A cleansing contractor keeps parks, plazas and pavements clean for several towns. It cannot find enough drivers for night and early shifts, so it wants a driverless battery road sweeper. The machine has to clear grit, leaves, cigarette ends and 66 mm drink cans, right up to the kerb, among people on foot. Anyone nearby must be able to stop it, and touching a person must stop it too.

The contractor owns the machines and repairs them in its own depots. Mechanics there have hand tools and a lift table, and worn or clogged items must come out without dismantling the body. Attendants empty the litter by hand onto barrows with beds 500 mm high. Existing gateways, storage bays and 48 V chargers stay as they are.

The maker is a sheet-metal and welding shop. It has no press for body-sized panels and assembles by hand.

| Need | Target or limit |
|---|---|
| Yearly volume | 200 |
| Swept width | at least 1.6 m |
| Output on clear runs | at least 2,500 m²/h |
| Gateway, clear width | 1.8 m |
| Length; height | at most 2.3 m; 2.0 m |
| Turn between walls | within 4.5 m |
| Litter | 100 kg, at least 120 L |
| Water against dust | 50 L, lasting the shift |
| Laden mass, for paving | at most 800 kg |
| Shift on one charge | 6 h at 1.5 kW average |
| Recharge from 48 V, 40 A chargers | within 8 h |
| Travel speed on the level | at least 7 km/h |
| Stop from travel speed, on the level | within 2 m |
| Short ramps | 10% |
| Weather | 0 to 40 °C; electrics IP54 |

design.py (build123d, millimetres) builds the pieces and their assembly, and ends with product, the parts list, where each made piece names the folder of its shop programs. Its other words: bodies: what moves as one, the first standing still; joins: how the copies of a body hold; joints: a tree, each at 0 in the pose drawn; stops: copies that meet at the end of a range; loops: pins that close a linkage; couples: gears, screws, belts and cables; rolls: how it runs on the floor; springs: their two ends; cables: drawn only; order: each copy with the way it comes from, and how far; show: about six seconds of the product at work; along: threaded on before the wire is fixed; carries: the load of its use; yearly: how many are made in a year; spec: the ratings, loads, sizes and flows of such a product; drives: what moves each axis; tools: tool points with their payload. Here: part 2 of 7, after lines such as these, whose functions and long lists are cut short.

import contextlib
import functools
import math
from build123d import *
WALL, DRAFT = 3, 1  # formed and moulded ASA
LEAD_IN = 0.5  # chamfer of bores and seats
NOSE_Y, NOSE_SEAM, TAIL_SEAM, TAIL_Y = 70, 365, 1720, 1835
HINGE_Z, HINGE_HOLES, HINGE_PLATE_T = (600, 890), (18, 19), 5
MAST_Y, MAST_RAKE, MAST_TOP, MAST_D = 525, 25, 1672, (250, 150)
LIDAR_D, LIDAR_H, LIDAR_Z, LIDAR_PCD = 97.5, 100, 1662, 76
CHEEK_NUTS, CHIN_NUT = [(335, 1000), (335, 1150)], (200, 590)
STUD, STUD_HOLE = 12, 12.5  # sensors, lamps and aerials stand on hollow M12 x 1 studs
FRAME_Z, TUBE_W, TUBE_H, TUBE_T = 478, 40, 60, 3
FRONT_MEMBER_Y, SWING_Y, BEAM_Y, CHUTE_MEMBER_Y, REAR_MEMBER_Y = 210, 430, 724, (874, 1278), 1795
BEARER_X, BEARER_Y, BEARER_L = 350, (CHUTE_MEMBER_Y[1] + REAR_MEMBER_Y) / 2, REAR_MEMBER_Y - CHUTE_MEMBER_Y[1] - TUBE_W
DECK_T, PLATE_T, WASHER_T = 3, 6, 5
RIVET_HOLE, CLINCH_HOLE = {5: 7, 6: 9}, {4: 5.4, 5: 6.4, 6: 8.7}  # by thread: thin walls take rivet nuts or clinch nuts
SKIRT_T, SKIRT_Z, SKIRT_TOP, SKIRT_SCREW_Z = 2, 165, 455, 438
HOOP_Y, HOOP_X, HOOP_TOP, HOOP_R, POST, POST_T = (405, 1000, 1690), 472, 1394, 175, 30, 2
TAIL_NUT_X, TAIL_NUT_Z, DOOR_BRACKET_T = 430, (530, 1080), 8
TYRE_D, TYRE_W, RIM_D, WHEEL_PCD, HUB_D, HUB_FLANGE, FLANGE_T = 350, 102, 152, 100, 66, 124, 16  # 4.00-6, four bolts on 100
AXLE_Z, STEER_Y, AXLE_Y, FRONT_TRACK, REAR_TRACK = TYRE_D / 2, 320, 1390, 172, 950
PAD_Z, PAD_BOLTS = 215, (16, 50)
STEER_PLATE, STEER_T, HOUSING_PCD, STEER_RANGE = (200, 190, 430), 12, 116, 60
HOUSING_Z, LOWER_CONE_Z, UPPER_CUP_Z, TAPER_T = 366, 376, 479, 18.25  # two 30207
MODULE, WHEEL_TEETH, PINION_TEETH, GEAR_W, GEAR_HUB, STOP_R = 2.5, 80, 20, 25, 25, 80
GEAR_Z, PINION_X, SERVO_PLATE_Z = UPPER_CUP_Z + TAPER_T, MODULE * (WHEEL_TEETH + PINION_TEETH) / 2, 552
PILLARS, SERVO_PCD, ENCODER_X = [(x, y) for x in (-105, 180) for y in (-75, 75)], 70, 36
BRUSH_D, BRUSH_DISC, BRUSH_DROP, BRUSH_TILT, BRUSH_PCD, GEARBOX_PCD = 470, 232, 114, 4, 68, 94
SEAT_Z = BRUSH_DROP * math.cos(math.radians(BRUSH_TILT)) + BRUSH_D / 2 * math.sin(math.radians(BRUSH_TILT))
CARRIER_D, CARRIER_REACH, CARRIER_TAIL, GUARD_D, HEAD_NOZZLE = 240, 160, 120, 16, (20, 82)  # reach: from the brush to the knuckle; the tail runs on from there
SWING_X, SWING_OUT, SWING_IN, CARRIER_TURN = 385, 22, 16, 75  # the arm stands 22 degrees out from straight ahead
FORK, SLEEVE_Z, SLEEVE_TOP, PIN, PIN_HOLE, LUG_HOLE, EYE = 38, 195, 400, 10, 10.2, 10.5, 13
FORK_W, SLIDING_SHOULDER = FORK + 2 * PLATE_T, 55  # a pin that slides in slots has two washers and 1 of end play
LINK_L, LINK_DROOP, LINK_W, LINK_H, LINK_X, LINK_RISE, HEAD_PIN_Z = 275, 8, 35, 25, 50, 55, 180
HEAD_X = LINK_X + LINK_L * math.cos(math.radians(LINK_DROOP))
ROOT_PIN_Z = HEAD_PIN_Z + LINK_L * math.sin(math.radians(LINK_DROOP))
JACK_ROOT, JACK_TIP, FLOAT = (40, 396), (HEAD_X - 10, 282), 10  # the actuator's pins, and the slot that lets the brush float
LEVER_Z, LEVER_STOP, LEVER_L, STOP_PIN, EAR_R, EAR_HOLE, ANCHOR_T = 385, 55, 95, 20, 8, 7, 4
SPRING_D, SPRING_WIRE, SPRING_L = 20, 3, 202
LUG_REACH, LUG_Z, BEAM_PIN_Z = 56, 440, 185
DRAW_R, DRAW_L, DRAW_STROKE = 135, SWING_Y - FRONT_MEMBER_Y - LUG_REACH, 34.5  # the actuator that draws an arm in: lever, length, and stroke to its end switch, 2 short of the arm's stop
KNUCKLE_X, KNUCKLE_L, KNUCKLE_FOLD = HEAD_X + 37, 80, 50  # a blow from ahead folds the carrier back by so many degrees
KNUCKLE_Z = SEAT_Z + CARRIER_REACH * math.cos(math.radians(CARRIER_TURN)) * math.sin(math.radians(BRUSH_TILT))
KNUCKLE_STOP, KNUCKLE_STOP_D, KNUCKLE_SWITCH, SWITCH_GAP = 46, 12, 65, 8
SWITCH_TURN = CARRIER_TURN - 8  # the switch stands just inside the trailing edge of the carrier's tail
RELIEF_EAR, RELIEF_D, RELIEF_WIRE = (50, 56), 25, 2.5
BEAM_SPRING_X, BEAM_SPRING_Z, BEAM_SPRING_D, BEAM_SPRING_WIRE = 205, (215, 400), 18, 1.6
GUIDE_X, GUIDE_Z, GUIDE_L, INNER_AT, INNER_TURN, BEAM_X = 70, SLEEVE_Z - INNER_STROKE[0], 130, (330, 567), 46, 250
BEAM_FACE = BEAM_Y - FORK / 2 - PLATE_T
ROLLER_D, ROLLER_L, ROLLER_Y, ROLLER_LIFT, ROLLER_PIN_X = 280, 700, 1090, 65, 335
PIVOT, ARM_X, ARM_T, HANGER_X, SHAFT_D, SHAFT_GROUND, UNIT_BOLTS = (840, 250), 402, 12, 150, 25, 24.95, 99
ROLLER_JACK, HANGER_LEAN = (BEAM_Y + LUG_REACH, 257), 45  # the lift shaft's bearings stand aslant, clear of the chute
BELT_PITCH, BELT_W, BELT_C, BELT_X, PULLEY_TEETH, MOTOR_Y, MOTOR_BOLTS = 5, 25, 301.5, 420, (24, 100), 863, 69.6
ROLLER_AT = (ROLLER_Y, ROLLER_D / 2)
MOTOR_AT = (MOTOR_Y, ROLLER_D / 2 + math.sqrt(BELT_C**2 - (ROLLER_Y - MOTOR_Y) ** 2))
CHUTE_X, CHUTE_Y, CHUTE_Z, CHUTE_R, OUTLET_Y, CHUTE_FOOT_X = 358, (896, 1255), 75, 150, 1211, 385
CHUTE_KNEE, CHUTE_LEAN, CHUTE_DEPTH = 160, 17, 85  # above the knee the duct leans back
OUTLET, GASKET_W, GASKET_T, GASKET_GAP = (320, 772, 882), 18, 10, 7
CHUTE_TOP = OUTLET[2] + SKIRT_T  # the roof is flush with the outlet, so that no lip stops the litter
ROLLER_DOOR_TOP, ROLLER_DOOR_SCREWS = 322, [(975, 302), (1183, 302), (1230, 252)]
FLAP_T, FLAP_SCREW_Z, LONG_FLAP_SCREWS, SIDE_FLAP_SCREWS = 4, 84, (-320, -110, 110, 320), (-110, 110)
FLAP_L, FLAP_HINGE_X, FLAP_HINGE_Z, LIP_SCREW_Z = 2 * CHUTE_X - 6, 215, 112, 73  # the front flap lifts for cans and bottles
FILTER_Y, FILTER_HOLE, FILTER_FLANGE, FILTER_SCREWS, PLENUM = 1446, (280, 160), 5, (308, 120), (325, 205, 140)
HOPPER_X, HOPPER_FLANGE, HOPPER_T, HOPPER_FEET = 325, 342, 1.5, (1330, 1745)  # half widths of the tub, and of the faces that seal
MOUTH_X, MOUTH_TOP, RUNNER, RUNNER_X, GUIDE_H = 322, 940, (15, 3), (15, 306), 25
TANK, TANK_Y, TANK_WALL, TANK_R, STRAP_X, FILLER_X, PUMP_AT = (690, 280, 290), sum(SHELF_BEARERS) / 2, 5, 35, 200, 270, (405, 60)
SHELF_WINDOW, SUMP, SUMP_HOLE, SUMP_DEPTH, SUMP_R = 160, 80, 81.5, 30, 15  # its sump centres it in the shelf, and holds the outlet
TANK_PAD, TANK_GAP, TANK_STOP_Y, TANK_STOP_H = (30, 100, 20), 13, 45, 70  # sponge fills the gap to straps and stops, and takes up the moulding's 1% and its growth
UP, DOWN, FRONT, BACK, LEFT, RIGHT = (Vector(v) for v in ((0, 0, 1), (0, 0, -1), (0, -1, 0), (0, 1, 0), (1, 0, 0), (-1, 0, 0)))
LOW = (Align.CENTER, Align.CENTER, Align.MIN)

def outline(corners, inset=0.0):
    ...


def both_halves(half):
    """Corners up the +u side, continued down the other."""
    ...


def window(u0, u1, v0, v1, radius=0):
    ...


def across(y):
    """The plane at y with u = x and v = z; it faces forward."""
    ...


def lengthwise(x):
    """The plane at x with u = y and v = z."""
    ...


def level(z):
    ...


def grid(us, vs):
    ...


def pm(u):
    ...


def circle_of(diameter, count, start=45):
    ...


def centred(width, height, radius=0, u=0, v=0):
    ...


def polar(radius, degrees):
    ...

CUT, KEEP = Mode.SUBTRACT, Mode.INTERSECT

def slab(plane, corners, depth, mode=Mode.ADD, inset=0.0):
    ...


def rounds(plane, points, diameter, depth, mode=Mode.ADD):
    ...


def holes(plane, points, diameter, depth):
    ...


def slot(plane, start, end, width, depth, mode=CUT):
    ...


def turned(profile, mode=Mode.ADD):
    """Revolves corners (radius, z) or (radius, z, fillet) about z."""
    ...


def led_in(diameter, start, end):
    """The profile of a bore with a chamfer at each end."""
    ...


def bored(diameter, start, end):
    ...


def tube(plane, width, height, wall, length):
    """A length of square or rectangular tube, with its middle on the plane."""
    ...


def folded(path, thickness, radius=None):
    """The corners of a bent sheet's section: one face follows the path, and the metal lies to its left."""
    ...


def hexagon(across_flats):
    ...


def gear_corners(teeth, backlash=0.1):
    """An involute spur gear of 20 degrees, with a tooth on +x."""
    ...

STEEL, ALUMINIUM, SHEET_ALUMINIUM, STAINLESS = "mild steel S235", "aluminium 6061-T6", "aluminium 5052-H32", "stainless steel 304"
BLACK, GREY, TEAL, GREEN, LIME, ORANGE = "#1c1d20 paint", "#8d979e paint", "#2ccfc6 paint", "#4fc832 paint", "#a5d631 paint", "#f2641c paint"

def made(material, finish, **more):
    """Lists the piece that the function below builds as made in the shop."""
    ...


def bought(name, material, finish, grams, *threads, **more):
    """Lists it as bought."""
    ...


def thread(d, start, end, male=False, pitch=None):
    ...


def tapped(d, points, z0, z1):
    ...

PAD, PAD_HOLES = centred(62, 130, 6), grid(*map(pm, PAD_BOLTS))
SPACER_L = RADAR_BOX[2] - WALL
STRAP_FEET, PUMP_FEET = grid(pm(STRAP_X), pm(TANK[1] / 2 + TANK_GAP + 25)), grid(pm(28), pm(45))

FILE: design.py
@made(STEEL, GREY)
def make_tank_shelf():
    with BuildPart() as shelf:
        slab(Plane.XY, centred(2 * HOOP_X - POST - 8, TANK[1] + 2 * TANK_GAP + 78, 5), DECK_T)
        for x in pm(STRAP_X):
            slab(Plane.XY, centred(SHELF_WINDOW, SHELF_WINDOW, 20, x), DECK_T, CUT)
        slab(Plane.XY, centred(SUMP_HOLE, SUMP_HOLE, SUMP_R), DECK_T, CUT)
        holes(Plane.XY, STRAP_FEET, RIVET_HOLE[6], DECK_T)
        holes(Plane.XY, [(PUMP_AT[0] + x, PUMP_AT[1] + y) for x, y in PUMP_FEET], RIVET_HOLE[5], DECK_T)
    return shelf.part


@made(STEEL, GREY)
def make_tank_stop():
    with BuildPart() as stop:
        slab(Plane.YZ, [(-54, 0), (54, 0), (54, TANK_STOP_H, 4), (-54, TANK_STOP_H, 4)], DECK_T)
    return stop.part


MAST_ARM_L = MAST_Y + 25 - HOOP_Y[0] - POST / 2


@made(STEEL, GREY)
def make_mast_arm():
    with BuildPart() as arm:
        tube(Plane.XZ, POST, POST, POST_T, MAST_ARM_L)
        holes(Plane.XY, [(0, MAST_ARM_L / 2 - 25)], 9, POST)
        holes(Plane.XY, [(0, MAST_ARM_L / 2 - 25)], 20, -POST)  # for the nut and its socket
    return arm.part


MAST_POST_D, SEAT_FLOOR, MAST_PIN, MAST_PIN_DROP = 22, 16, 8, 8
MAST_POST_TOP = LIDAR_Z - WALL - SEAT_FLOOR


@made(STEEL, GREY)
def make_mast_post():
    with BuildPart() as post:
        rounds(Plane.XY, [(0, 0)], MAST_POST_D, HOOP_TOP + POST / 2 - MAST_POST_TOP)
        holes(Plane.XY, [(0, 0)], MAST_POST_D - 6, HOOP_TOP - MAST_POST_TOP)
        slot(Plane.YZ, (0, 0), (0, -MAST_PIN_DROP - 2), MAST_PIN + 0.04, MAST_POST_D)  # the seat's pin stands in it, and gives the lidar its heading
    return post.part


@made(STEEL, GREY)
def make_tail_bracket():
    """Its screw is at the origin, and its leg lies on the hoop, toward +x."""
    leg = HOOP_X - POST / 2 - TAIL_NUT_X
    with BuildPart() as bracket:
        slab(level(-20), folded([(leg, HOOP_Y[2] - 10 - (TAIL_Y - WALL - 10)), (leg, 0), (-16, 0)], DECK_T), 40)
        holes(Plane.XZ, [(0, 0)], 7, DECK_T)
    return bracket.part


@made(STEEL, GREY)
def make_cheek_lug():
    """Its screw is at the origin; the hoop lies toward +x."""
    with BuildPart() as lug:
        slab(Plane.XY, [(-15, -15, 8), (HOOP_Y[0] - POST / 2 - CHEEK_NUTS[0][0] - 1.5, -20), (HOOP_Y[0] - POST / 2 - CHEEK_NUTS[0][0] - 1.5, 20), (-15, 15, 8)], DECK_T)
        holes(Plane.XY, [(0, 0)], 7, DECK_T)
    return lug.part


@made(STEEL, GREY)
def make_door_bracket():
    """It ties a hinge plate, at its origin, to the rear hoop, toward +x. A hand that leans on the open door with 100 N bends it with 80 MPa at most."""
    x, y = HOOP_X - HINGE_X - HINGE_HOLES[0], HOOP_Y[2] + POST / 2 - (TAIL_Y - WALL - HINGE_PLATE_T)
    with BuildPart() as bracket:
        slab(level(-DOOR_BRACKET_T / 2), [(-12, 0), (-12, -20, 10), (x - 20, y + 10, 10), (x - 11, y), (x + 11, y), (x + 11, y + 22, 10), (12, -8, 4), (12, 0)], DOOR_BRACKET_T)
    return bracket.part


# ---------------------------------------------------------------- wheels and rear axle: round pieces lie along z
WHEEL = "wheel with treaded tyre 4.00-6 on a steel rim, 4 bolts on 100, 260 kg"
WHEEL_BOLTS = circle_of(WHEEL_PCD, 4)


@bought(WHEEL, "rubber", "black rubber", 4600)
def make_tyre():
    crown, side, bead = TYRE_D / 2, TYRE_W / 2, RIM_D / 2
    with BuildPart() as tyre:
        turned([(bead, -36), (bead + 17, -36), (bead + 32, -side, 25), (crown, -side, 24), (crown, side, 24), (bead + 32, side, 25), (bead + 17, 36), (bead, 36)])
        for z in (-18, -6, 6, 18):
            turned(window(crown - 4, crown + 1, z - 1.5, z + 1.5), CUT)
        with Locations(*(Rot(0, 0, 10 * k) * Pos(crown - 6, 0, z) for k in range(36) for z in pm(side - 5))):
            Box(24, 4, 14, mode=CUT)  # shoulder tread
    return tyre.part


@bought(WHEEL, "steel", "#6f757c paint", 2200)
def make_rim():
    bead = RIM_D / 2
    with BuildPart() as rim:
        turned([(HUB_D / 2 + 0.2, 1), (bead - 4, 1), (bead - 4, -40, 5), (bead + 16, -40), (bead + 16, -36), (bead, -36), (bead, 36), (bead + 16, 36), (bead + 16, 40), (bead - 4, 40, 5), (bead - 4, 5, 6), (HUB_D / 2 + 0.2, 5)])
        holes(Plane.XY, WHEEL_BOLTS, 11, 6)
    return rim.part


TRANSAXLE = "transaxle 48 V 1.5 kW brushless motor, 25:1 gearbox with differential, motor encoder and 24 V spring brake"
TRACTION_MOTOR = (120, 60)  # behind and above the axle


@bought(TRANSAXLE, "aluminium and steel", "#7b8086 paint", 31000)
def make_transaxle():
    reach = REAR_TRACK / 2 - 30
    with BuildPart() as axle:
        with BuildSketch(lengthwise(-55)):
            Circle(78)
            with Locations(TRACTION_MOTOR):
                Circle(70)
            make_hull()
        extrude(amount=110)
        rounds(lengthwise(-reach), [(0, 0)], 56, 2 * reach)
        rounds(lengthwise(-95), [(0, 0)], 90, 190)
        rounds(lengthwise(55), [TRACTION_MOTOR], 130, 205)
        rounds(lengthwise(260), [TRACTION_MOTOR], 104, 45)  # brake and encoder
        slab(level(TRACTION_MOTOR[1] + 55), centred(70, 60, 5, 150, TRACTION_MOTOR[0]), 35)  # terminal box
        for x in pm(BEARER_X):
            seat = Plane((x, 0, PAD_Z - AXLE_Z))
            slab(seat, PAD, -12)
            slab(seat, centred(62, 44), -30)
            holes(seat, PAD_HOLES, 11, -12)
            holes(lengthwise(math.copysign(60, x)), [(0, 0)], 25.1, math.copysign(reach, x))
    return axle.part


@bought(TRANSAXLE, "steel", "dark steel", 2700, *tapped(10, WHEEL_BOLTS, 1, 1 - FLANGE_T))
def make_half_shaft():
    with BuildPart() as shaft:
        turned([(0, 14), (HUB_D / 2, 14, 3), (HUB_D / 2, 1), (HUB_FLANGE / 2, 1), (HUB_FLANGE / 2, 1 - FLANGE_T), (22, 1 - FLANGE_T), (22, -29.9), (12.5, -29.9), (12.5, 61 - REAR_TRACK / 2), (0, 61 - REAR_TRACK / 2)])
        holes(level(1), WHEEL_BOLTS, 10, -FLANGE_T)
    return shaft.part


# ---------------------------------------------------------------- steering
HUB_IN, HUB_OUT, HUB_FACE = 30, 105, FRONT_TRACK / 2 + 1
HUB_SEAT, CUP_SEAT = 51.975 / 2, 71.95 / 2  # N7 for the ball bearings, whose play is fixed, and R7 for the tapers, which are set
HUB_OUTSIDE = [(HUB_D / 2 - 1, HUB_OUT), (HUB_D / 2, HUB_OUT - 1), (HUB_D / 2, HUB_FACE), (HUB_FLANGE / 2, HUB_FACE), (HUB_FLANGE / 2, HUB_FACE - FLANGE_T), (HUB_D / 2, HUB_FACE - FLANGE_T), (HUB_D / 2, HUB_IN + 1), (HUB_D / 2 - 1, HUB_IN)]
HUB_BORE = [(26.5, HUB_OUT), (HUB_SEAT, HUB_OUT - 0.5), (HUB_SEAT, HUB_OUT - 15), (23, HUB_OUT - 15), (23, HUB_IN + 15), (HUB_SEAT, HUB_IN + 15), (HUB_SEAT, HUB_IN + 0.5), (26.5, HUB_IN)]  # seats for two 6205


@made(ALUMINIUM, "anodised aluminium")
def make_front_hub():
    with BuildPart() as hub:
        turned(HUB_OUTSIDE + HUB_BORE[::-1])
        holes(level(HUB_FACE), WHEEL_BOLTS, 10, -FLANGE_T)
    return hub.part


HUB_SPACER = [(16, HUB_OUT - 15), (16, HUB_OUT - 19), (22.5, HUB_OUT - 23), (22.5, HUB_IN + 23), (16, HUB_IN + 19), (16, HUB_IN + 15)]


@made(ALUMINIUM, "aluminium")
def make_hub_spacer():
    """Its belly keeps it in line in the hub's bore until the axle is through."""
    with BuildPart() as spacer:
        turned([(13, HUB_OUT - 15), *HUB_SPACER, (13, HUB_IN + 15)])
    return spacer.part


AXLE_END = HUB_OUT - 0.5
FRONT_AXLE = [(12, AXLE_END), (12.49, AXLE_END - 0.5), (12.49, HUB_IN), (14.99, HUB_IN), (14.99, -HUB_IN), (12.49, -HUB_IN), (12.49, 0.5 - AXLE_END), (12, -AXLE_END)]


@made("steel C45", "zinc steel")
def make_front_axle():
    with BuildPart() as axle:
        turned([(0, AXLE_END), *FRONT_AXLE, (0, -AXLE_END)])
        holes(level(AXLE_END), [(0, 0)], 10, -24)
        holes(level(-AXLE_END), [(0, 0)], 10, 24)
        holes(across(20), [(0, 0)], 8, 40)
    return axle.part


GEAR_TOP, STEERING_KEY, MAGNET_POCKET = GEAR_Z + GEAR_HUB + GEAR_W, 40, (10.2, 1.5)  # the key's flank bears 76 MPa at the rated torque
KINGPIN_TOP, KINGPIN_FOOT, KEY_Z = 574, AXLE_Z - 30, GEAR_Z + 23
KINGPIN = [(8.5, KINGPIN_TOP), (10, KINGPIN_TOP - 1.5), (10, GEAR_TOP + 2), (8.2, GEAR_TOP + 2), (8.2, GEAR_TOP - 3), (14.99 - LEAD_IN, GEAR_TOP - 3), (14.99, GEAR_TOP - 3 - LEAD_IN),
           (14.99, GEAR_Z - 2), (17, GEAR_Z - 2), (17.49, GEAR_Z - 3),
           (17.49, LOWER_CONE_Z + 21), (17.515, LOWER_CONE_Z + 20), (17.515, LOWER_CONE_Z),  # the upper cone slides, to be set by the nut; the lower one is tight
           (21.5, LOWER_CONE_Z), (22.5, LOWER_CONE_Z - 2), (22.5, KINGPIN_FOOT + 2), (20.5, KINGPIN_FOOT)]


@made("alloy steel 42CrMo4", "zinc steel", threads=[thread(20, (0, 0, KINGPIN_TOP), (0, 0, GEAR_TOP + 2), True)])
def make_kingpin():
    with BuildPart() as kingpin:
        turned([(0, KINGPIN_TOP), *KINGPIN, (0, KINGPIN_FOOT)])
        holes(lengthwise(-30), [(0, AXLE_Z)], 30.02, 60)
        holes(across(30), [(0, AXLE_Z)], 8, 60)
        slab(lengthwise(11), centred(8, STEERING_KEY, 4, 0, KEY_Z), 5, CUT)  # DIN 6885 keyway
        holes(level(KINGPIN_TOP), [(0, 0)], MAGNET_POCKET[0], -MAGNET_POCKET[1])
    return kingpin.part


HOUSING_TOP, LOWER_CUP_Z = UPPER_CUP_Z + 32, LOWER_CONE_Z + TAPER_T
HOUSING_OUTSIDE = [(44, HOUSING_TOP), (45, HOUSING_TOP - 1), (45, FRAME_Z), (68, FRAME_Z), (68, FRAME_Z - 14), (45, FRAME_Z - 14), (45, HOUSING_Z + 1), (44, HOUSING_Z)]
HOUSING_BORE = [(36.6, HOUSING_TOP), (CUP_SEAT, HOUSING_TOP - 0.6), (CUP_SEAT, UPPER_CUP_Z), (32, UPPER_CUP_Z), (32, LOWER_CUP_Z), (CUP_SEAT, LOWER_CUP_Z), (CUP_SEAT, HOUSING_Z + 1), (36.6, HOUSING_Z)]


@made(ALUMINIUM, "anodised aluminium")
def make_steering_housing():
    with BuildPart() as housing:
        turned(HOUSING_OUTSIDE + HOUSING_BORE[::-1])
        holes(level(FRAME_Z), circle_of(HOUSING_PCD, 6, 0), 9, -14)
    return housing.part


TAPER = "taper roller bearing 30207, 35 x 72 x 18.25"


@bought(TAPER, "bearing steel 100Cr6", "ground steel", 106)
def make_taper_cup():
    with BuildPart() as cup:
        turned([(29, 0), (36, 0, 1.5), (36, 15), (32.7, 15)])
    return cup.part


@bought(TAPER, "bearing steel 100Cr6", "ground steel", 214)
def make_taper_cone():
    with BuildPart() as cone:
        turned([(17.5, 1.25), (22, 1.25), (22, 2.5), (29.58, 2.5), (32.66, 15), (27, 16.5), (27, TAPER_T), (17.5, TAPER_T, 1.5)])
    return cone.part


def shaft_seal(shaft):
    lip = shaft / 2
    with BuildPart() as seal:
        turned([(lip + 2.5, 0), (35.3, 0), (36, 0.8), (36, 8), (33, 8), (33, 2.2), (lip + 4, 2.2), (lip + 4, 7.5), (lip + 2, 7.5), (lip, 5.8), (lip + 2.5, 2.2)])
    return seal.part


@bought("rotary shaft seal 45 x 72 x 8, type A, nbr", "rubber", "black rubber", 38)
def make_kingpin_seal():
    return shaft_seal(45)


@bought("rotary shaft seal 50 x 72 x 8, type A, nbr", "rubber", "black rubber", 34)
def make_gear_seal():
    return shaft_seal(GEAR_HUB_D)


GEAR_HUB_D, DOWEL_HOLE = 50, 11.97


@made("steel C45", "blackened steel")
def make_steering_gear():
    with BuildPart() as gear:
        slab(level(GEAR_HUB), gear_corners(WHEEL_TEETH), GEAR_W)
        turned([(0, 0), (GEAR_HUB_D / 2 - 1, 0), (GEAR_HUB_D / 2, 3), (GEAR_HUB_D / 2, GEAR_HUB), (0, GEAR_HUB)])
        bored(30, 0, GEAR_HUB + GEAR_W)
        slab(Plane.XY, window(0, 18.3, -4, 4), GEAR_HUB + GEAR_W, CUT)
        holes(Plane.XY, [(0, -STOP_R)], DOWEL_HOLE, GEAR_HUB + GEAR_W)
    return gear.part


PINION_W = GEAR_W + 3


@made("steel C45", "blackened steel")
def make_steering_pinion():
    with BuildPart() as pinion:
        slab(Plane.XY, gear_corners(PINION_TEETH), PINION_W)
        bored(16, 0, PINION_W)
        slab(Plane.XY, window(0, 10.3, -2.5, 2.5), PINION_W, CUT)
    return pinion.part


PILLAR_L = SERVO_PLATE_Z - FRAME_Z - STEER_T
GEAR_CASE, GEAR_CASE_X = (PILLARS[-1][0] - PILLARS[0][0] + 30, 214), (PILLARS[-1][0] + PILLARS[0][0]) / 2


@made(STEEL, BLACK)
def make_gear_guard():
    """Two wall the gears in and keep their grease; the servo plate is the lid."""
    x, y = (size / 2 for size in GEAR_CASE)
    with BuildPart() as guard:
        slab(Plane.XY, folded([(x, 0), (x, y), (-x, y), (-x, 0)], SKIRT_T), PILLAR_L - 0.3)
    return guard.part


@made(ALUMINIUM, "anodised aluminium")
def make_servo_pillar():
    with BuildPart() as pillar:
        turned(window(4.25, 11, 0, PILLAR_L))
    return pillar.part


@made(STEEL, "zinc steel")
def make_servo_plate():
    with BuildPart() as plate:
        slab(Plane.XY, centred(*GEAR_CASE, 4, GEAR_CASE_X), PLATE_T)
        holes(Plane.XY, PILLARS, 8.5, PLATE_T)
        holes(Plane.XY, [(0, 0), (PINION_X, 0)], 50.2, PLATE_T)
        holes(Plane((PINION_X, 0, 0)), circle_of(SERVO_PCD, 4), 5.5, PLATE_T)
        holes(Plane.XY, grid([0], pm(ENCODER_X)), 4, PLATE_T)
    return plate.part


SERVO = "servo motor 48 V 400 W 1.27 N m with built-in CAN driver, on a 25:1 planetary gearbox, 60 flange"
SERVO_SHAFT = GEAR_Z + GEAR_HUB - 1.5 - SERVO_PLATE_Z - PLATE_T


@bought(SERVO, "aluminium and steel", "#2a2c30 paint", 3100, *tapped(5, circle_of(SERVO_PCD, 4), 0, 14))
def make_steering_servo():
    with BuildPart() as servo:
        rounds(Plane.XY, [(0, 0)], 50, -3)
        slab(Plane.XY, centred(62, 62, 5), 18)
        rounds(level(18), [(0, 0)], 60, 58)
        slab(level(76), centred(60, 60, 8), 125)
        slab(level(201), centred(60, 78, 5, 0, -9), 42)
        holes(Plane.XY, circle_of(SERVO_PCD, 4), 5, 14)
        holes(level(-3), [(0, 0)], 20.1, 40)
    return servo.part


@bought(SERVO, "steel", "ground steel", 200, thread(5, (0, 0, SERVO_SHAFT + 0.5), (0, 0, SERVO_SHAFT + 16)))
def make_servo_shaft():
    shoulder = SERVO_SHAFT + PINION_W
    with BuildPart() as shaft:
        turned([(0, 36.9), (10, 36.9), (10, shoulder), (7.99, shoulder), (7.99, SERVO_SHAFT + 1), (7.5, SERVO_SHAFT + 0.5), (2.5, SERVO_SHAFT + 0.5), (2.5, SERVO_SHAFT + 16), (0, SERVO_SHAFT + 16)])
        slot(lengthwise(5), (0, SERVO_SHAFT + 6), (0, shoulder - 5), 4.98, 5, Mode.ADD)  # its key
    return shaft.part


@bought("contactless absolute angle encoder 14 bit, CAN, 24 V, in a flanged cup", "aluminium", "#2f62b0 paint", 140)
def make_steering_encoder():
    reach = KINGPIN_TOP - MAGNET_POCKET[1] + 5 - SERVO_PLATE_Z - PLATE_T
    with BuildPart() as encoder:
        turned([(25, 0), (43, 0), (43, 4), (29, 4), (29, reach + 20, 3), (0, reach + 20), (0, reach), (25, reach)])
        holes(Plane.XY, grid([0], pm(ENCODER_X)), 4.5, 4)
    return encoder.part


@bought("MAGNET 10x3", "neodymium", "nickel", 2)
def make_encoder_magnet():
    with BuildPart() as magnet:
        Cylinder(5, 3, align=LOW)
    return magnet.part


@made(STEEL, "zinc steel")
def make_end_washer():
    with BuildPart() as washer:
        turned(window(5.25, 16.5, 0, WASHER_T))
    return washer.part


@made(STEEL, "zinc steel")
def make_shaft_washer():
    with BuildPart() as washer:
        turned(window(2.75, 12, 0, DECK_T))
    return washer.part


# ---------------------------------------------------------------- disc brushes: the origin is the carrier's underside, on the motor's axis
GEARMOTOR = "brushless gear motor 48 V 90 W, 30:1, 100 rpm, 7 N m, Hall sensors, IP65, 80 flange"
GEARBOX_BOLTS, BRUSH_BOLTS = circle_of(GEARBOX_PCD, 4), circle_of(BRUSH_PCD, 3, 60)


@bought(GEARMOTOR, "aluminium and steel", GREY, 2500, *tapped(6, GEARBOX_BOLTS, PLATE_T, PLATE_T + 16))
def make_brush_motor():
    with BuildPart() as motor:
        slab(level(PLATE_T), centred(80, 80, 7), 58)
        rounds(level(PLATE_T), [(0, 0)], 34, -3)
        turned([(0, 64), (39, 64), (39, 72), (37, 72), (37, 156, 4), (0, 156)])
        rounds(lengthwise(-30), [(0, 138)], 14, -18)  # cable gland
        holes(level(PLATE_T), GEARBOX_BOLTS, 6, 16)
        holes(Plane.XY, [(0, 0)], 18.1, 40)
    return motor.part


@bought(GEARMOTOR, "steel", "ground steel", 150, thread(5, (0, 0, -33.5), (0, 0, -17)))
def make_brush_shaft():
    with BuildPart() as shaft:
        turned([(0, 39.9), (9, 39.9), (9, -6), (7.49, -6), (7.49, -33), (7, -33.5), (2.5, -33.5), (2.5, -17), (0, -17)])
        slot(lengthwise(4.5), (0, -28), (0, -12), 4.98, 5, Mode.ADD)  # its key
    return shaft.part


BRUSH_HUB = [(44.5, -6), (45, -6.5), (45, -14), (18, -14), (18, -33), (17, -34)]


@made(ALUMINIUM, "anodised aluminium")
def make_brush_hub():
    with BuildPart() as hub:
        turned(BRUSH_HUB + led_in(15, -34, -6))
        slab(level(-6), window(0, 9.8, -2.5, 2.5), -28, CUT)
        holes(level(-6), BRUSH_BOLTS, 6, -8)
    return hub.part


@bought("side broom 470, polypropylene bristles in a moulded disc", "PP", "#3a3d42 plastic", 1500)
def make_disc_brush():
    tufts = lambda radius, depth, z: Wire.make_polygon([(*polar(radius - depth * (k % 2), 2.5 * k), z) for k in range(144)])
    with BuildPart() as brush:
        add(Solid.make_loft([tufts(BRUSH_DISC / 2 - 4, 4, -33), tufts(BRUSH_D / 2, 12, -BRUSH_DROP)], ruled=True))
        turned([(0, -30), (85, -30), (BRUSH_D / 2 - 50, -BRUSH_DROP - 1), (0, -BRUSH_DROP - 1)], CUT)
        turned([(18.2, -14), (BRUSH_DISC / 2 - 8, -14, 4), (BRUSH_DISC / 2, -30), (BRUSH_DISC / 2, -36), (80, -36), (80, -22), (18.2, -22)])
        holes(level(-14), BRUSH_BOLTS, 6.6, -8)
    return brush.part


@made(STEEL, BLACK)
def make_brush_carrier():
    """Its tail lies toward -x, with the knuckle's pin and, at the tip, the hole for the spring."""
    knuckle, tip = -CARRIER_REACH, -CARRIER_REACH - CARRIER_TAIL
    half = [(-100, 42, 0), (knuckle - 15, 26, 30), (knuckle - 55, 11, 30), (tip - EAR_R, EAR_R, EAR_R - 1)]
    with BuildPart() as carrier:
        rounds(Plane.XY, [(0, 0)], CARRIER_D, PLATE_T)
        slab(Plane.XY, half + [(x, -y, r) for x, y, r in reversed(half)], PLATE_T)
        holes(Plane.XY, [(0, 0)], 34.4, PLATE_T)
        holes(Plane.XY, GEARBOX_BOLTS, 6.6, PLATE_T)
        holes(Plane.XY, [polar(84, a) for a in (-120, -35, 0, 35, 120)], 38, PLATE_T)
        holes(Plane.XY, grid(HEAD_NOZZLE[:1], pm(HEAD_NOZZLE[1])), STUD, PLATE_T)
        for x, diameter in ((knuckle, 20.2), (knuckle + KNUCKLE_STOP, KNUCKLE_STOP_D + 0.2), (tip, EAR_HOLE)):
            holes(Plane.XY, [(x, 0)], diameter, PLATE_T)
    return carrier.part


GUARD_R, GUARD_ARC = (CARRIER_D + GUARD_D) / 2, 250


@made(STEEL, "#4a4d52 paint")
def make_brush_guard():
    with BuildPart() as guard:
        with BuildSketch(Plane.XZ.rotated((0, 0, -GUARD_ARC / 2))):
            with Locations((GUARD_R, 0)):
                Circle(GUARD_D / 2)
                Circle(GUARD_D / 2 - 2, mode=CUT)
        revolve(axis=Axis.Z, revolution_arc=GUARD_ARC)
    return guard.part


# ---------------------------------------------------------------- brush arms: x runs along the arm from its post, z from the road
def sleeve_profile(length):
    """Outside and bore, with a seat for a bush at each end."""
    seat = [(14.5, 0), (14, 0.5), (14, 22), (13, 23)]
    return [(18.5, length), (19, length - 0.5), (19, 0.5), (18.5, 0)], [(r, length - z) for r, z in seat] + seat[::-1]


@made(STEEL, BLACK)
def make_swing_sleeve():
    outside, bore = sleeve_profile(SLEEVE_TOP - SLEEVE_Z)
    with BuildPart() as sleeve:
        turned(outside + bore[::-1])
    return sleeve.part


@made(STEEL, BLACK)
def make_guide_sleeve():
    outside, bore = sleeve_profile(GUIDE_L)
    with BuildPart() as sleeve:
        turned(outside + bore[::-1])
    return sleeve.part


@made(STEEL, BLACK)
def make_swing_cheek():
    x, z = JACK_ROOT
    with BuildPart() as cheek:
        slab(Plane.XZ, [(-8, SLEEVE_Z + 26, 3), (30, SLEEVE_Z + 3, 5), (LINK_X + 16, SLEEVE_Z + 3, 10), (LINK_X + 16, ROOT_PIN_Z + LINK_RISE + 16, 15), (x + 2, z - 50, 15), (x + 2, z - 16, 6),
                        (x + 11.5, z - 5, 6), (x + 11.5, z + 12, 10), (x - 11.5, z + 12, 10), (x - 11.5, LEVER_Z), (-8, LEVER_Z)], PLATE_T)
        holes(Plane.XZ, [(LINK_X, ROOT_PIN_Z), (LINK_X, ROOT_PIN_Z + LINK_RISE), JACK_ROOT], PIN_HOLE, PLATE_T)
    return cheek.part


def arc_slot(radius, start, sweep, pin, play, mode=CUT):
    """In a sketch: a pin at that radius meets its ends at start and at start + sweep."""
    spare = math.degrees(play / 2 / radius)
    SlotArc(CenterArc((0, 0), radius, start + spare, sweep - 2 * spare, mode=Mode.PRIVATE), pin + play, mode=mode)


@made(STEEL, BLACK)
def make_swing_lever():
    """The swing spring pulls at the ear in its middle, and the inner slot stops the arm. The actuator pushes in the outer slot, which leaves a kerb free to push the arm in."""
    with BuildPart() as lever:
        with BuildSketch():
            Circle(27)
            add(outline([(0, -20), (DRAW_R + 13, -26, 8), (DRAW_R + 13, 0), (DRAW_R - 13, 0), (DRAW_R - 13, -8, 3), (LEVER_L + EAR_R, -8, 3), (LEVER_L + EAR_R, EAR_R, EAR_R),
                         (LEVER_L - EAR_R, EAR_R, EAR_R), (LEVER_L - EAR_R, -8, 3), (LEVER_STOP + 20, -8, 3), (LEVER_STOP + 16, 35, 14), (0, 22)]))
            arc_slot(DRAW_R, 0, SWING_IN, 28, 0, Mode.ADD)
            add(outline(window(RELIEF_EAR[0] - EAR_R, RELIEF_EAR[0] + EAR_R, 27, RELIEF_EAR[1] + EAR_R, 3)))
            Circle(19.15, mode=CUT)
            arc_slot(LEVER_STOP, 0, SWING_IN, STOP_PIN, 1)
            arc_slot(DRAW_R, 0, SWING_IN, PIN_HOLE, 0)
        extrude(amount=PLATE_T)
        holes(Plane.XY, [(LEVER_L, 0), RELIEF_EAR], EAR_HOLE, PLATE_T)
    return lever.part


@made(STEEL, BLACK)
def make_swing_jaw():
    """It stands on the inner cheek, and forks the actuator's rod together with the lever above it."""
    root = [tuple((Rot(0, 0, SWING_OUT) * Pos(FORK / 2 + PLATE_T, along)).position)[:2] for along in (30, -6)]
    with BuildPart() as jaw:
        with BuildSketch():
            add(outline([*root, (DRAW_R, -13), (DRAW_R, 16)]))
            arc_slot(DRAW_R, 0, SWING_IN, 28, 0, Mode.ADD)
            arc_slot(DRAW_R, 0, SWING_IN, PIN_HOLE, 0)
        extrude(amount=PLATE_T)
    return jaw.part


# The knuckle's axis leans forward, and tilts the brush onto its leading edge. Pressed 15 down, the bristles touch over 170 degrees:
# from the kerb in to x = 470, where the inner brush, which reaches 565, takes the litter over.
KNUCKLE = Location((KNUCKLE_X, 0, KNUCKLE_Z), (0, BRUSH_TILT, 0))
KNUCKLE_PLATE_Z, KNUCKLE_TOP = PLATE_T + SWITCH_GAP, PLATE_T + KNUCKLE_L + 3.5
KNUCKLE_PIN = [(11.5, KNUCKLE_TOP), (12.47, KNUCKLE_TOP - 1), (12.47, PLATE_T), (10, PLATE_T), (10, 1 + LEAD_IN), (10 - LEAD_IN, 1)]


@made("structural steel S355", BLACK)
def make_knuckle_pin():
    with BuildPart() as pin:
        turned([(0, KNUCKLE_TOP), *KNUCKLE_PIN, (0, KNUCKLE_PIN[-1][1])])
        holes(level(KNUCKLE_TOP), [(0, 0)], 10, -24)
    return pin.part


@made(STEEL, "#4a4d52 paint")
def make_knuckle_sleeve():
    outside, bore = sleeve_profile(KNUCKLE_L)
    with BuildPart() as sleeve:
        turned(outside + bore[::-1])
    return sleeve.part


@made(STEEL, "#4a4d52 paint")
def make_knuckle_plate():
    """Its slot stops the carrier both ways. Its switch sees the carrier's tail leave in the first degrees of the fold, and drops the safety relay: from 0.5 m/s the laden machine stands before a sweeping brush has folded right back."""
    switch = polar(-KNUCKLE_SWITCH, SWITCH_TURN)
    with BuildPart() as plate:
        with BuildSketch():
            Circle(27)
            arc_slot(KNUCKLE_STOP - 5, CARRIER_TURN, KNUCKLE_FOLD, 42, 0, Mode.ADD)
            arc_slot(KNUCKLE_STOP, CARRIER_TURN, KNUCKLE_FOLD, KNUCKLE_STOP_D, 1)
        extrude(amount=PLATE_T)
        slot(Plane.XY, (0, 0), switch, 26, PLATE_T, Mode.ADD)
        holes(Plane.XY, [(0, 0)], 38.3, PLATE_T)
        holes(Plane.XY, [switch], STUD_HOLE, PLATE_T)
    return plate.part


@made("structural steel S355", BLACK)
def make_knuckle_stop():
    with BuildPart() as stop:
        rounds(level(1), [(0, 0)], KNUCKLE_STOP_D, KNUCKLE_PLATE_Z + PLATE_T + 1)
    return stop.part


@made(STEEL, "#4a4d52 paint")
def make_head_cheek():
    x, z = JACK_TIP
    run = (Vector(JACK_TIP) - Vector(JACK_ROOT)).normalized() * FLOAT
    seat = [(KNUCKLE * Pos(u, 0, v)).position for u, v in ((-57, KNUCKLE_PLATE_Z + PLATE_T), (8, KNUCKLE_PLATE_Z + PLATE_T), (8, KNUCKLE_L))]
    with BuildPart() as cheek:
        slab(Plane.XZ, [*((p.X, p.Z, 3) for p in seat), (HEAD_X + 18, z - 30, 15), (HEAD_X + 16, z + 12, 12), (x - 14, z + 15, 12)], PLATE_T)
        holes(Plane.XZ, [(HEAD_X, HEAD_PIN_Z), (HEAD_X, HEAD_PIN_Z + LINK_RISE)], PIN_HOLE, PLATE_T)
        slot(Plane.XZ, JACK_TIP, (x + run.X, z + run.Y), PIN_HOLE, PLATE_T)
    return cheek.part

@made(ALUMINIUM, "black anodised aluminium")
def make_lift_link():
    with BuildPart() as link:
        slab(across(LINK_W / 2), window(-14, LINK_L + 14, -LINK_H / 2, LINK_H / 2), LINK_W)
        holes(across(LINK_W / 2), [(0, 0), (LINK_L, 0)], 12, LINK_W)
        chamfer(link.edges().filter_by(GeomType.CIRCLE), LEAD_IN)
    return link.part


EYE_SPACER = [(EYE / 2 - LEAD_IN, 1), (EYE / 2 + 0.04, 2), (EYE / 2 + 0.04, 10), (9, 10), (9, FORK / 2 - 0.5)]


@made("acetal (POM)", "black plastic")
def make_eye_spacer():
    """Two are pressed into each eye of an actuator, as its bushes."""
    with BuildPart() as spacer:
        turned([(PIN_HOLE / 2, EYE_SPACER[0][1]), *EYE_SPACER, (PIN_HOLE / 2, EYE_SPACER[-1][1])])
    return spacer.part


def flanged_bush(bore, outside, length, flange, lip):
    """It is sold oversize for an H7 seat."""
    with BuildPart() as bush:
        turned([(bore / 2 + 0.03, lip), (flange / 2, lip), (flange / 2, 0), (outside / 2 + 0.03, 0), (outside / 2 + 0.03, lip - length), (bore / 2 + 0.03, lip - length)])
    return bush.part


@bought("flanged plain bush 10 x 12 x 15, flange 18, plastic", "acetal (POM)", "#d9d2a8 plastic", 1)
def make_link_bush():
    return flanged_bush(10, 12, 15, 18, 1)


@bought("flanged plain bush 25 x 28 x 21.5, flange 35, plastic", "acetal (POM)", "#d9d2a8 plastic", 5)
def make_post_bush():
    return flanged_bush(25, 28, 21.5, 35, 1.5)


PIVOT_BOLT, PIVOT_THREAD = "ground pivot bolt 10 x {} with M8 end and socket head", 13


def shoulder_screw(shoulder):
    tip = -shoulder - PIVOT_THREAD
    with BuildPart() as screw:
        turned([(0, 7), (7.4, 7), (8, 6.4), (8, 0), (PIN / 2, 0), (PIN / 2, -shoulder), (4, -shoulder), (4, tip + 0.6), (3.4, tip), (0, tip)])
        slab(level(7), hexagon(5), -4.2, CUT)
    return screw.part


@bought(PIVOT_BOLT.format(FORK_W), "steel", "zinc steel", 44, thread(8, (0, 0, -FORK_W), (0, 0, -FORK_W - PIVOT_THREAD), True))
def make_pivot_screw():
    return shoulder_screw(FORK_W)


@bought(PIVOT_BOLT.format(SLIDING_SHOULDER), "steel", "zinc steel", 47, thread(8, (0, 0, -SLIDING_SHOULDER), (0, 0, -SLIDING_SHOULDER - PIVOT_THREAD), True))
def make_sliding_pivot_screw():
    """Its nut seats on the shoulder, and leaves the fork's slots free."""
    return shoulder_screw(SLIDING_SHOULDER)


@made("spring steel", "zinc steel")
def make_swing_spring():
    return ring(SPRING_D - 2 * SPRING_WIRE, SPRING_D, SPRING_L)


def hooked(ears, diameter, wire):
    """The ends of a spring whose hooks bear in two ears, each a place with z along its hole, and a thickness."""
    middles = []
    for (ear, thickness), (other, _) in zip(ears, ears[::-1]):
        toward = (ear.inverse() * other).position
        reach = EAR_HOLE / 2 + math.sqrt((diameter / 2 - wire) ** 2 - (thickness / 2) ** 2)
        middles.append((ear * Pos(Vector(toward.X, toward.Y).normalized() * reach)).position)
    hook = (middles[1] - middles[0]).normalized() * ((diameter - wire) / 2)
    return middles[0] - hook, middles[1] + hook


def relief_hooks(side):
    """On an arm: in the swing lever and in the carrier's tail."""
    upper = Rot(0, 0, -90 - SWING_OUT) * Pos(*RELIEF_EAR, LEVER_Z + PLATE_T / 2)
    lower = KNUCKLE * Pos(*polar(-CARRIER_TAIL, CARRIER_TURN), PLATE_T / 2)
    return [Vector(p.X, side * p.Y, p.Z) for p in hooked([(upper, PLATE_T), (lower, PLATE_T)], RELIEF_D, RELIEF_WIRE)]


def beam_hooks(side):
    """In the ear on the chassis and in the inner beam."""
    ears = [Location((side * BEAM_SPRING_X, BEAM_FACE + PLATE_T / 2, z), (90, 0, 0)) for z in BEAM_SPRING_Z[::-1]]
    return hooked(list(zip(ears, (ANCHOR_T, PLATE_T))), BEAM_SPRING_D, BEAM_SPRING_WIRE)


RELIEF_L, BEAM_SPRING_L = (math.ceil(10 * (end - start).length) / 10 for start, end in (relief_hooks(1), beam_hooks(1)))


@made("spring steel", "zinc steel")
def make_relief_spring():
    """It pulls with 120 N: that holds the knuckle out with 11 N m, and takes 65 N of the head's 100 off the bristles."""
    return ring(RELIEF_D - 2 * RELIEF_WIRE, RELIEF_D, RELIEF_L)


@made("spring steel", "zinc steel")
def make_beam_spring():
    """Two take 105 N of the inner beam's weight, and leave 35 N on each of its brushes."""
    return ring(BEAM_SPRING_D - 2 * BEAM_SPRING_WIRE, BEAM_SPRING_D, BEAM_SPRING_L)


def actuator_case(closed):
    """The rear pin is the origin and lies along y; the rod points to +z and the motor lies at -x."""
    with BuildPart() as case:
        slot(level(14), (-38, 0), (0, 0), 44, 30, Mode.ADD)
        fillet(case.edges().group_by(Axis.Z)[0], 2.5)
        slab(across(10), [(-10, -10, 10), (10, -10, 10), (10, 15), (-10, 15)], 20)
        holes(across(10), [(0, 0)], EYE, 20)
        turned([(0, 44), (16.5, 44), (16.5, closed - 34), (18, closed - 34), (18, closed - 20), (0, closed - 20)])
        rounds(level(44), [(-38, 0)], 34, 58)
        holes(level(44), [(0, 0)], 20.1, closed)
    return case.part


def actuator_rod(closed):
    """Its eye is the origin."""
    with BuildPart() as rod:
        turned([(0, 11), (8, 11), (10, 9), (10, 44 - closed), (0, 44 - closed)])
        holes(across(10), [(0, 0)], EYE, 20)
    return rod.part


LONG_JACK, SHORT_JACK, SWING_JACK, FLAP_JACK = (f"electric linear actuator 24 V, {force} N, {speed} mm/s, stroke {stroke}, {EYE} mm eyes, adjustable end switches, 10k potentiometer, IP65"
                                                for force, speed, stroke in ((1500, 6, 100), (1500, 6, 50), (500, 15, 50), (150, 45, 100)))


@bought(LONG_JACK, "aluminium and zinc", "#2a2c30 paint", 760)
def make_long_actuator():
    return actuator_case(205)


@bought(LONG_JACK, "stainless steel", "chrome", 280)
def make_long_actuator_rod():
    return actuator_rod(205)


@bought(SHORT_JACK, "aluminium and zinc", "#2a2c30 paint", 700)
def make_short_actuator():
    return actuator_case(155)


@bought(SHORT_JACK, "stainless steel", "chrome", 210)
def make_short_actuator_rod():
    return actuator_rod(155)


@bought(SWING_JACK, "aluminium and zinc", "#2a2c30 paint", 700)
def make_swing_actuator():
    return actuator_case(155)


@bought(SWING_JACK, "stainless steel", "chrome", 210)
def make_swing_actuator_rod():
    return actuator_rod(155)


@bought(FLAP_JACK, "aluminium and zinc", "#2a2c30 paint", 760)
def make_flap_actuator():
    return actuator_case(205)


@bought(FLAP_JACK, "stainless steel", "chrome", 280)
def make_flap_actuator_rod():
    return actuator_rod(205)


# ---------------------------------------------------------------- inner brush beam


@made(STEEL, BLACK)
def make_inner_beam():
    tilt, x, z = math.radians(BRUSH_TILT), BEAM_SPRING_X, BEAM_SPRING_Z[0]
    foot = SEAT_Z + PLATE_T / math.cos(tilt) + (BEAM_FACE + PLATE_T - INNER_AT[1]) * math.tan(tilt)  # it stands on the carriers
    ear = [(x + EAR_R, z - 25, 5), (x + EAR_R, z + EAR_R, EAR_R), (x - EAR_R, z + EAR_R, EAR_R), (x - EAR_R, z - 15, 5)]
    with BuildPart() as beam:
        slab(Plane.XZ, both_halves([(BEAM_X, foot), (BEAM_X, foot + 25, 10), *ear, (GUIDE_X + 70, z, 20), (GUIDE_X + 20, GUIDE_Z + GUIDE_L - 5, 10)]), -PLATE_T)
        holes(Plane.XZ, grid(pm(x), [z]), EAR_HOLE, -PLATE_T)
    return beam.part


@made(STEEL, BLACK)
def make_beam_lug():
    root = BEAM_FACE - BEAM_Y + LUG_REACH
    with BuildPart() as lug:
        slab(Plane.YZ, [(-13, -FLOAT - 13, 12), (root, -FLOAT - 15), (root, 15), (-13, 13, 12)], PLATE_T)
        slot(Plane.YZ, (0, 0.15 - (LUG_HOLE - PIN) / 2), (0, -FLOAT), LUG_HOLE, PLATE_T)  # the beam floats on it
    return lug.part


# ---------------------------------------------------------------- roller
SHAFT_FLATS, ROLLER_END, ROLLER_KEY_X = 20, BELT_X + BELT_W + 18, BELT_X + 20
ROLLER_LEAN = math.degrees(math.atan2(ROLLER_AT[1] - PIVOT[1], ROLLER_AT[0] - PIVOT[0]))
ROLLER_BOLTS = [(ROLLER_AT[0] + u, ROLLER_AT[1] + v) for u, v in circle_of(UNIT_BOLTS, 2, ROLLER_LEAN)]
MOTOR_HOLES = grid(pm(MOTOR_BOLTS / 2), pm(MOTOR_BOLTS / 2))
BELT_PLACE = Location(Plane((BELT_X, *MOTOR_AT), x_dir=Vector(0, *ROLLER_AT) - Vector(0, *MOTOR_AT), z_dir=LEFT))
GUARD_OUTLINE = [(-26, -34), (BELT_C + 20, -94), (BELT_C + 86, -42), (BELT_C + 86, 21), (BELT_C + 48, 96), (-26, 34)]  # lifted, it turns a flat to the tyre
GUARD_POSTS = [(65, -12), (195, -22)]  # between the belt's strands
FLANGE_UNIT = "two-bolt flange ball bearing for a 25 shaft, sealed 2RS insert, cast housing, M12 bolts on 99"


@bought(FLANGE_UNIT, "cast iron", "#2f6b45 paint", 535)
def make_bearing_unit():
    with BuildPart() as unit:
        slab(Plane.XY, [(-90, 0, 15), (0, -37, 34), (90, 0, 15), (0, 37, 34)], 14)
        rounds(Plane.XY, grid(pm(UNIT_BOLTS / 2), [0]), 31, 14)
        turned([(0, 14), (32, 14), (31, 27, 2), (0, 27)])
        holes(Plane.XY, [(0, 0)], 33.8, 27)
        holes(Plane.XY, grid(pm(UNIT_BOLTS / 2), [0]), 13, 14)
    return unit.part


@bought(FLANGE_UNIT, "bearing steel 100Cr6", "bright steel", 86, thread(6, (16.8, 0, 31), (SHAFT_D / 2, 0, 31)))
def make_bearing_unit_ring():
    with BuildPart() as ring:
        turned(window(SHAFT_D / 2, 16.85, 1.7, 35.8))
        holes(Plane.YZ, [(0, 31)], 6, 20)
    return ring.part


@made("structural steel S355", "zinc steel")
def make_lift_shaft():
    end = ARM_X + ARM_T - 0.5
    with BuildPart() as shaft:
        rounds(lengthwise(-end), [(0, 0)], SHAFT_GROUND, 2 * end)
        for s in (1, -1):
            for z in pm(SHAFT_FLATS / 2):
                slab(level(z), centred(ARM_T, 30, 0, s * (ARM_X + ARM_T / 2)), math.copysign(5, z), CUT)
            holes(lengthwise(s * end), [(0, 0)], 10, -s * 24)
    return shaft.part


@made(STEEL, "zinc steel")
def make_lift_lever():
    y, z = ROLLER_JACK[0] - PIVOT[0], ROLLER_JACK[1] - PIVOT[1]
    with BuildPart() as lever:
        slab(Plane.YZ, [(y - 13, z - 13, 12), (22, -26, 21), (22, 24, 21), (y - 13, z + FLOAT + 13, 12)], PLATE_T)
        holes(Plane.YZ, [(0, 0)], SHAFT_D + 0.2, PLATE_T)
        slot(Plane.YZ, (y, z), (y, z + FLOAT), PIN_HOLE, PLATE_T)
    return lever.part


def roller_arm_holes():
    holes(Plane.YZ, [ROLLER_AT], SHAFT_D + 5, ARM_T)
    holes(Plane.YZ, ROLLER_BOLTS, 12, ARM_T)
    flats = Plane.YZ * outline(centred(40, SHAFT_FLATS + 0.2, 0, *PIVOT))
    add(Solid.extrude(flats, (ARM_T, 0, 0)) & Solid.make_cylinder(SHAFT_D / 2 + 0.1, ARM_T, Plane((0, *PIVOT), z_dir=(1, 0, 0))), mode=CUT)


@made(STEEL, BLACK)
def make_idler_arm():
    with BuildPart() as arm:
        slot(Plane.YZ, PIVOT, ROLLER_BOLTS[0], 56, ARM_T, Mode.ADD)
        roller_arm_holes()
    return arm.part


@made(STEEL, BLACK)
def make_drive_arm():
    y, z = MOTOR_AT
    with BuildPart() as arm:
        slot(Plane.YZ, PIVOT, ROLLER_BOLTS[0], 56, ARM_T, Mode.ADD)
        slab(Plane.YZ, [(y - 49, z + 49, 12), (y - 49, z - 49, 12), (PIVOT[0] - 20, PIVOT[1]), (y + 70, PIVOT[1] - 30), (y + 49, z - 49, 20), (y + 49, z + 49, 12)], ARM_T)
        roller_arm_holes()
        holes(Plane.YZ, [MOTOR_AT], 44, ARM_T)
        holes(Plane.YZ, [tuple((BELT_PLACE * Pos(*at)).position)[1:] for at in GUARD_POSTS], 6, ARM_T)
        run = (Vector(MOTOR_AT) - Vector(ROLLER_AT)).normalized() * 2
        for u, v in MOTOR_HOLES:  # slots tension the belt
            slot(Plane.YZ, (y + u - run.X, z + v - run.Y), (y + u + run.X, z + v + run.Y), 8.5, ARM_T)
    return arm.part


@made("steel DC01", BLACK)
def make_belt_back_plate():
    with BuildPart() as plate:
        slab(Plane.XY, [(*corner, 5) for corner in GUARD_OUTLINE], HOPPER_T)
        slot(Plane.XY, (0, 0), (50, 0), 24, HOPPER_T)  # clears the motor's shaft and one of its screws
        holes(Plane.XY, [(BELT_C, 0)], SHAFT_D + 5, HOPPER_T)
        holes(Plane.XY, [tuple((BELT_PLACE.inverse() * Pos(BELT_X, *at)).position)[:2] for at in ROLLER_BOLTS], 14, HOPPER_T)
        holes(Plane.XY, GUARD_POSTS, 6.6, HOPPER_T)
    return plate.part


@made("steel DC01", BLACK)
def make_belt_guard():
    """The motor's pulley lies under the origin; a flange is folded down from each edge."""
    corners = [Vector(p) for p in GUARD_OUTLINE]
    with BuildPart() as guard:
        slab(Plane.XY, GUARD_OUTLINE, HOPPER_T)
        for start, end in zip(corners, corners[1:] + corners[:1]):
            along = (end - start).normalized()
            section = Plane(end - along * 4.5, x_dir=along.cross(UP), z_dir=-along)
            slab(section, folded([(-1, 0), (HOPPER_T, 0), (HOPPER_T, 5 - SPACER_L)], HOPPER_T), (end - start).length - 9)
        holes(Plane.XY, GUARD_POSTS, 6.6, HOPPER_T)
    return guard.part


@made("steel C45", "zinc steel")
def make_roller_shaft():
    with BuildPart() as shaft:
        rounds(lengthwise(-ARM_X), [(0, 0)], SHAFT_GROUND, ARM_X + ROLLER_END)
        holes(level(-20), [(ROLLER_PIN_X, 0)], 8, 40)
        slot(level(8.5), (ROLLER_KEY_X - 10, 0), (ROLLER_KEY_X + 10, 0), 8, 5)  # DIN 6885 keyway
    return shaft.part


@bought("roller broom 280 x 700, polypropylene bristles on a core with a 25 bore and a drive slot", "PP", "#3a3d42 plastic", 5200)
def make_roller_brush():
    rows = [corner for k in range(10) for corner in (polar(42, 36 * k - 9), polar(ROLLER_D / 2, 36 * k - 3.5), polar(ROLLER_D / 2, 36 * k + 3.5), polar(42, 36 * k + 9))]
    with BuildPart() as roller:
        slab(lengthwise(-ROLLER_L / 2), rows, ROLLER_L)
        with Locations(*(Pos(x, 0, 0) * Rot(0, 90, 0) for x in range(-300, 301, 50))):
            add(Solid.revolve(Plane.XZ * outline([(60, -2), (145, -5), (145, 5), (60, 2)]), 360, Axis.Z), mode=CUT)  # between the tufts
        holes(lengthwise(-ROLLER_L / 2), [(0, 0)], SHAFT_D + 0.3, ROLLER_L)
        slot(level(-50), (ROLLER_PIN_X, 0), (ROLLER_L, 0), 8.1, 100)  # the pin that drives it stays in the shaft when it slides off to the right
    return roller.part


@made("acetal (POM)", "white plastic")
def make_roller_spacer():
    """Loose between the brush's core and the idler bearing, it keeps the brush on its pin."""
    return ring(26, 34, ARM_X - ROLLER_L / 2 - 36)


ROLLER_MOTOR = "brushless motor 48 V 750 W, 3000 rpm, 2.4 N m, Hall sensors, IP65, 86 flange"


@bought(ROLLER_MOTOR, "aluminium and steel", "#2a2c30 paint", 3700, *tapped(6, MOTOR_HOLES, 0, -14))
def make_roller_motor():
    with BuildPart() as motor:
        slab(Plane.XY, centred(86, 86, 8), -16)
        slab(level(-16), centred(84, 84, 20), -113)
        slab(level(-129), centred(86, 86, 8), -16)
        holes(Plane.XY, MOTOR_HOLES, 6, -14)
        holes(Plane.XY, [(0, 0)], 14.1, -60)
    return motor.part


@bought(ROLLER_MOTOR, "steel", "ground steel", 150)
def make_roller_motor_shaft():
    with BuildPart() as shaft:
        rounds(level(-59.9), [(0, 0)], 13.98, 118)
        slot(lengthwise(4), (0, 20), (0, 40), 4.98, 5, Mode.ADD)  # its key
    return shaft.part


PULLEY_R = [teeth * BELT_PITCH / (2 * math.pi) - 0.57 for teeth in PULLEY_TEETH]
SET_SCREW_Z = BELT_W + 9


def pulley(k, bore, key, key_to, hub):
    """The belt lies from z = 0 to its width; the keyway is on +x and the set screw on +y."""
    with BuildPart() as wheel:
        rounds(level(-1), [(0, 0)], 2 * PULLEY_R[k], BELT_W + 2)
        holes(level(-1), circle_of(2 * PULLEY_R[k] - 1, PULLEY_TEETH[k]), 3, BELT_W + 2)
        rounds(level(BELT_W + 1), [(0, 0)], hub, 15)
        if k:
            holes(level(-1), circle_of(100, 6, 0), 34, BELT_W + 2)
        else:
            for z in (-2.5, BELT_W + 1):
                rounds(level(z), [(0, 0)], 2 * PULLEY_R[k] + 8, 1.5)
        holes(level(-3), [(0, 0)], bore, 50)
        slab(level(-3), window(0, key_to, -key / 2, key / 2), 50, CUT)
        holes(Plane.XZ, [(0, SET_SCREW_Z)], 6, -hub)
    return wheel.part


@bought(f"timing pulley HTD 5M, {PULLEY_TEETH[0]} teeth, 25 mm belt, bore 14, keyway", "aluminium", "aluminium", 70, thread(6, (0, 14, SET_SCREW_Z), (0, 7, SET_SCREW_Z)))
def make_motor_pulley():
    return pulley(0, 14, 5, 9.3, 28)


@bought(f"timing pulley HTD 5M, {PULLEY_TEETH[1]} teeth, 25 mm belt, bore 25, keyway", "aluminium", "aluminium", 1050, thread(6, (0, 23, SET_SCREW_Z), (0, 12.5, SET_SCREW_Z)))
def make_roller_pulley():
    return pulley(1, SHAFT_D + 0.02, 8, 15.8, 46)


@bought("timing belt round-tooth 5 mm, 25 wide, endless, 925 long, 185 teeth", "rubber", "black rubber", 80, flexible=True)
def make_roller_belt():
    """The motor's pulley is at the origin, and the roller's lies on +x."""
    lean = math.asin((PULLEY_R[1] - PULLEY_R[0]) / BELT_C)
    with BuildPart() as belt:
        with BuildSketch():
            for extra, mode in ((1.75, Mode.ADD), (0, CUT)):
                (x0, y0), (x1, y1) = ((x - (r + extra) * math.sin(lean), (r + extra) * math.cos(lean)) for x, r in zip((0, BELT_C), PULLEY_R))
                with BuildLine():
                    Line((x0, y0), (x1, y1))
                    ThreePointArc((x1, y1), (BELT_C + PULLEY_R[1] + extra, 0), (x1, -y1))
                    Line((x1, -y1), (x0, -y0))
                    ThreePointArc((x0, -y0), (-PULLEY_R[0] - extra, 0), (x0, y0))
                make_face(mode=mode)
            with Locations(*((x0 + s * math.cos(lean), side * (y0 + s * math.sin(lean))) for s in range(15, 275, BELT_PITCH) for side in (1, -1))):
                Circle(1.5)  # teeth; those in mesh are left out
        extrude(amount=BELT_W)
    return belt.part


# ---------------------------------------------------------------- chute, hopper, filter and fan
# The bristles fling litter forward at 10.6 m/s onto the front flap's curved lip, which turns it up past the roller into the leaning duct.
# Grit that only slides, with a friction of 0.3, still has 4.7 m/s at the knee, where the sill asks for 3.6. The air in the duct rises at 2.7 m/s, and carries leaves.
# The throat between bristles and front wall is 49 wide. The closing lip scoops a 66 can into it, 17 deep in the bristles, which roll it up and throw it at half their speed or more.
def on_lean(z, depth=0):
    """The duct's front at that height, or a line that lies so deep behind it."""
    lean = math.radians(CHUTE_LEAN)
    return (CHUTE_Y[0] + (z - CHUTE_KNEE) * math.tan(lean) + depth / math.cos(lean), z)


HOOD_AT, HOOD_BEND = on_lean(CHUTE_TOP - CHUTE_R, CHUTE_R), (90 - CHUTE_LEAN) / 3
CHUTE_BENDS = [polar(CHUTE_R / math.cos(math.radians(HOOD_BEND / 2)), 90 + HOOD_BEND * (k + 0.5)) for k in range(3)]
CHUTE_FRONT = [(OUTLET_Y, CHUTE_TOP), *((HOOD_AT[0] + u, HOOD_AT[1] + v) for u, v in CHUTE_BENDS), on_lean(CHUTE_KNEE), (CHUTE_Y[0], FLAP_HINGE_Z + 1)]
CHUTE_BACK = [(CHUTE_Y[1], CHUTE_Z), (CHUTE_Y[1], 262), (CHUTE_Y[1] - 85, 350), *(on_lean(z, CHUTE_DEPTH + 2 * SKIRT_T) for z in (350, OUTLET[1] - SKIRT_T)), (OUTLET_Y, OUTLET[1] - SKIRT_T)]
CHUTE_MID = sum(CHUTE_Y) / 2
OUTLET_HOLE = window(-OUTLET[0], OUTLET[0], *OUTLET[1:], 10)
FILTER_OPENING = centred(2 * MOUTH_X, 2 * FILTER_HOLE[1] + 48, 5)  # the filter's flange passes it


CHUTE_SIDE = [*CHUTE_FRONT[:-1], (CHUTE_Y[0], CHUTE_Z), CHUTE_BACK[0], (CHUTE_Y[1], FRAME_Z + 46, 5),
              *((*on_lean(z, CHUTE_DEPTH + 14), 5) for z in (FRAME_Z + 46, OUTLET[1] - 60)), (OUTLET_Y, OUTLET[1] - 60)]
SIDE_FLAP_HOLES = [(CHUTE_MID + y, FLAP_SCREW_Z) for y in SIDE_FLAP_SCREWS]


def shaft_slot_and_flap_holes():
    slot(Plane.YZ, (ROLLER_Y + 4, 0), (ROLLER_Y + 4, ROLLER_AT[1] + ROLLER_LIFT), 68, DECK_T)  # the roller's shaft swings in it
    holes(Plane.YZ, SIDE_FLAP_HOLES, CLINCH_HOLE[5], DECK_T)


@made(STEEL, BLACK)
def make_left_chute_side():
    with BuildPart() as side:
        slab(Plane.YZ, CHUTE_SIDE, DECK_T)
        shaft_slot_and_flap_holes()
    return side.part


@made(STEEL, BLACK)
def make_right_chute_side():
    """A worn roller comes out through it, once idler arm and door are off."""
    with BuildPart() as side:
        slab(Plane.YZ, CHUTE_SIDE, DECK_T)
        slot(Plane.YZ, (ROLLER_Y, 0), ROLLER_AT, ROLLER_D + 4, DECK_T)
        holes(Plane.YZ, ROLLER_DOOR_SCREWS, CLINCH_HOLE[6], DECK_T)
    return side.part


@made(STEEL, BLACK)
def make_roller_door():
    with BuildPart() as door:
        slab(Plane.YZ, [*window(*CHUTE_Y, CHUTE_Z, ROLLER_DOOR_TOP, 4)[:3], (*on_lean(ROLLER_DOOR_TOP), 4), on_lean(CHUTE_KNEE)], DECK_T)
        shaft_slot_and_flap_holes()
        holes(Plane.YZ, ROLLER_DOOR_SCREWS, 6.6, DECK_T)
    return door.part


def flap_hinge_holes(z):
    return [(x + step, z) for x in pm(FLAP_HINGE_X) for step in pm(HINGE_HOLES[1])]


def chute_wall(path, y, nut_holes):
    with BuildPart() as wall:
        slab(lengthwise(-CHUTE_X), folded(path, SKIRT_T), 2 * CHUTE_X)
        holes(across(y + 5), nut_holes, CLINCH_HOLE[5], 10)
    return wall.part
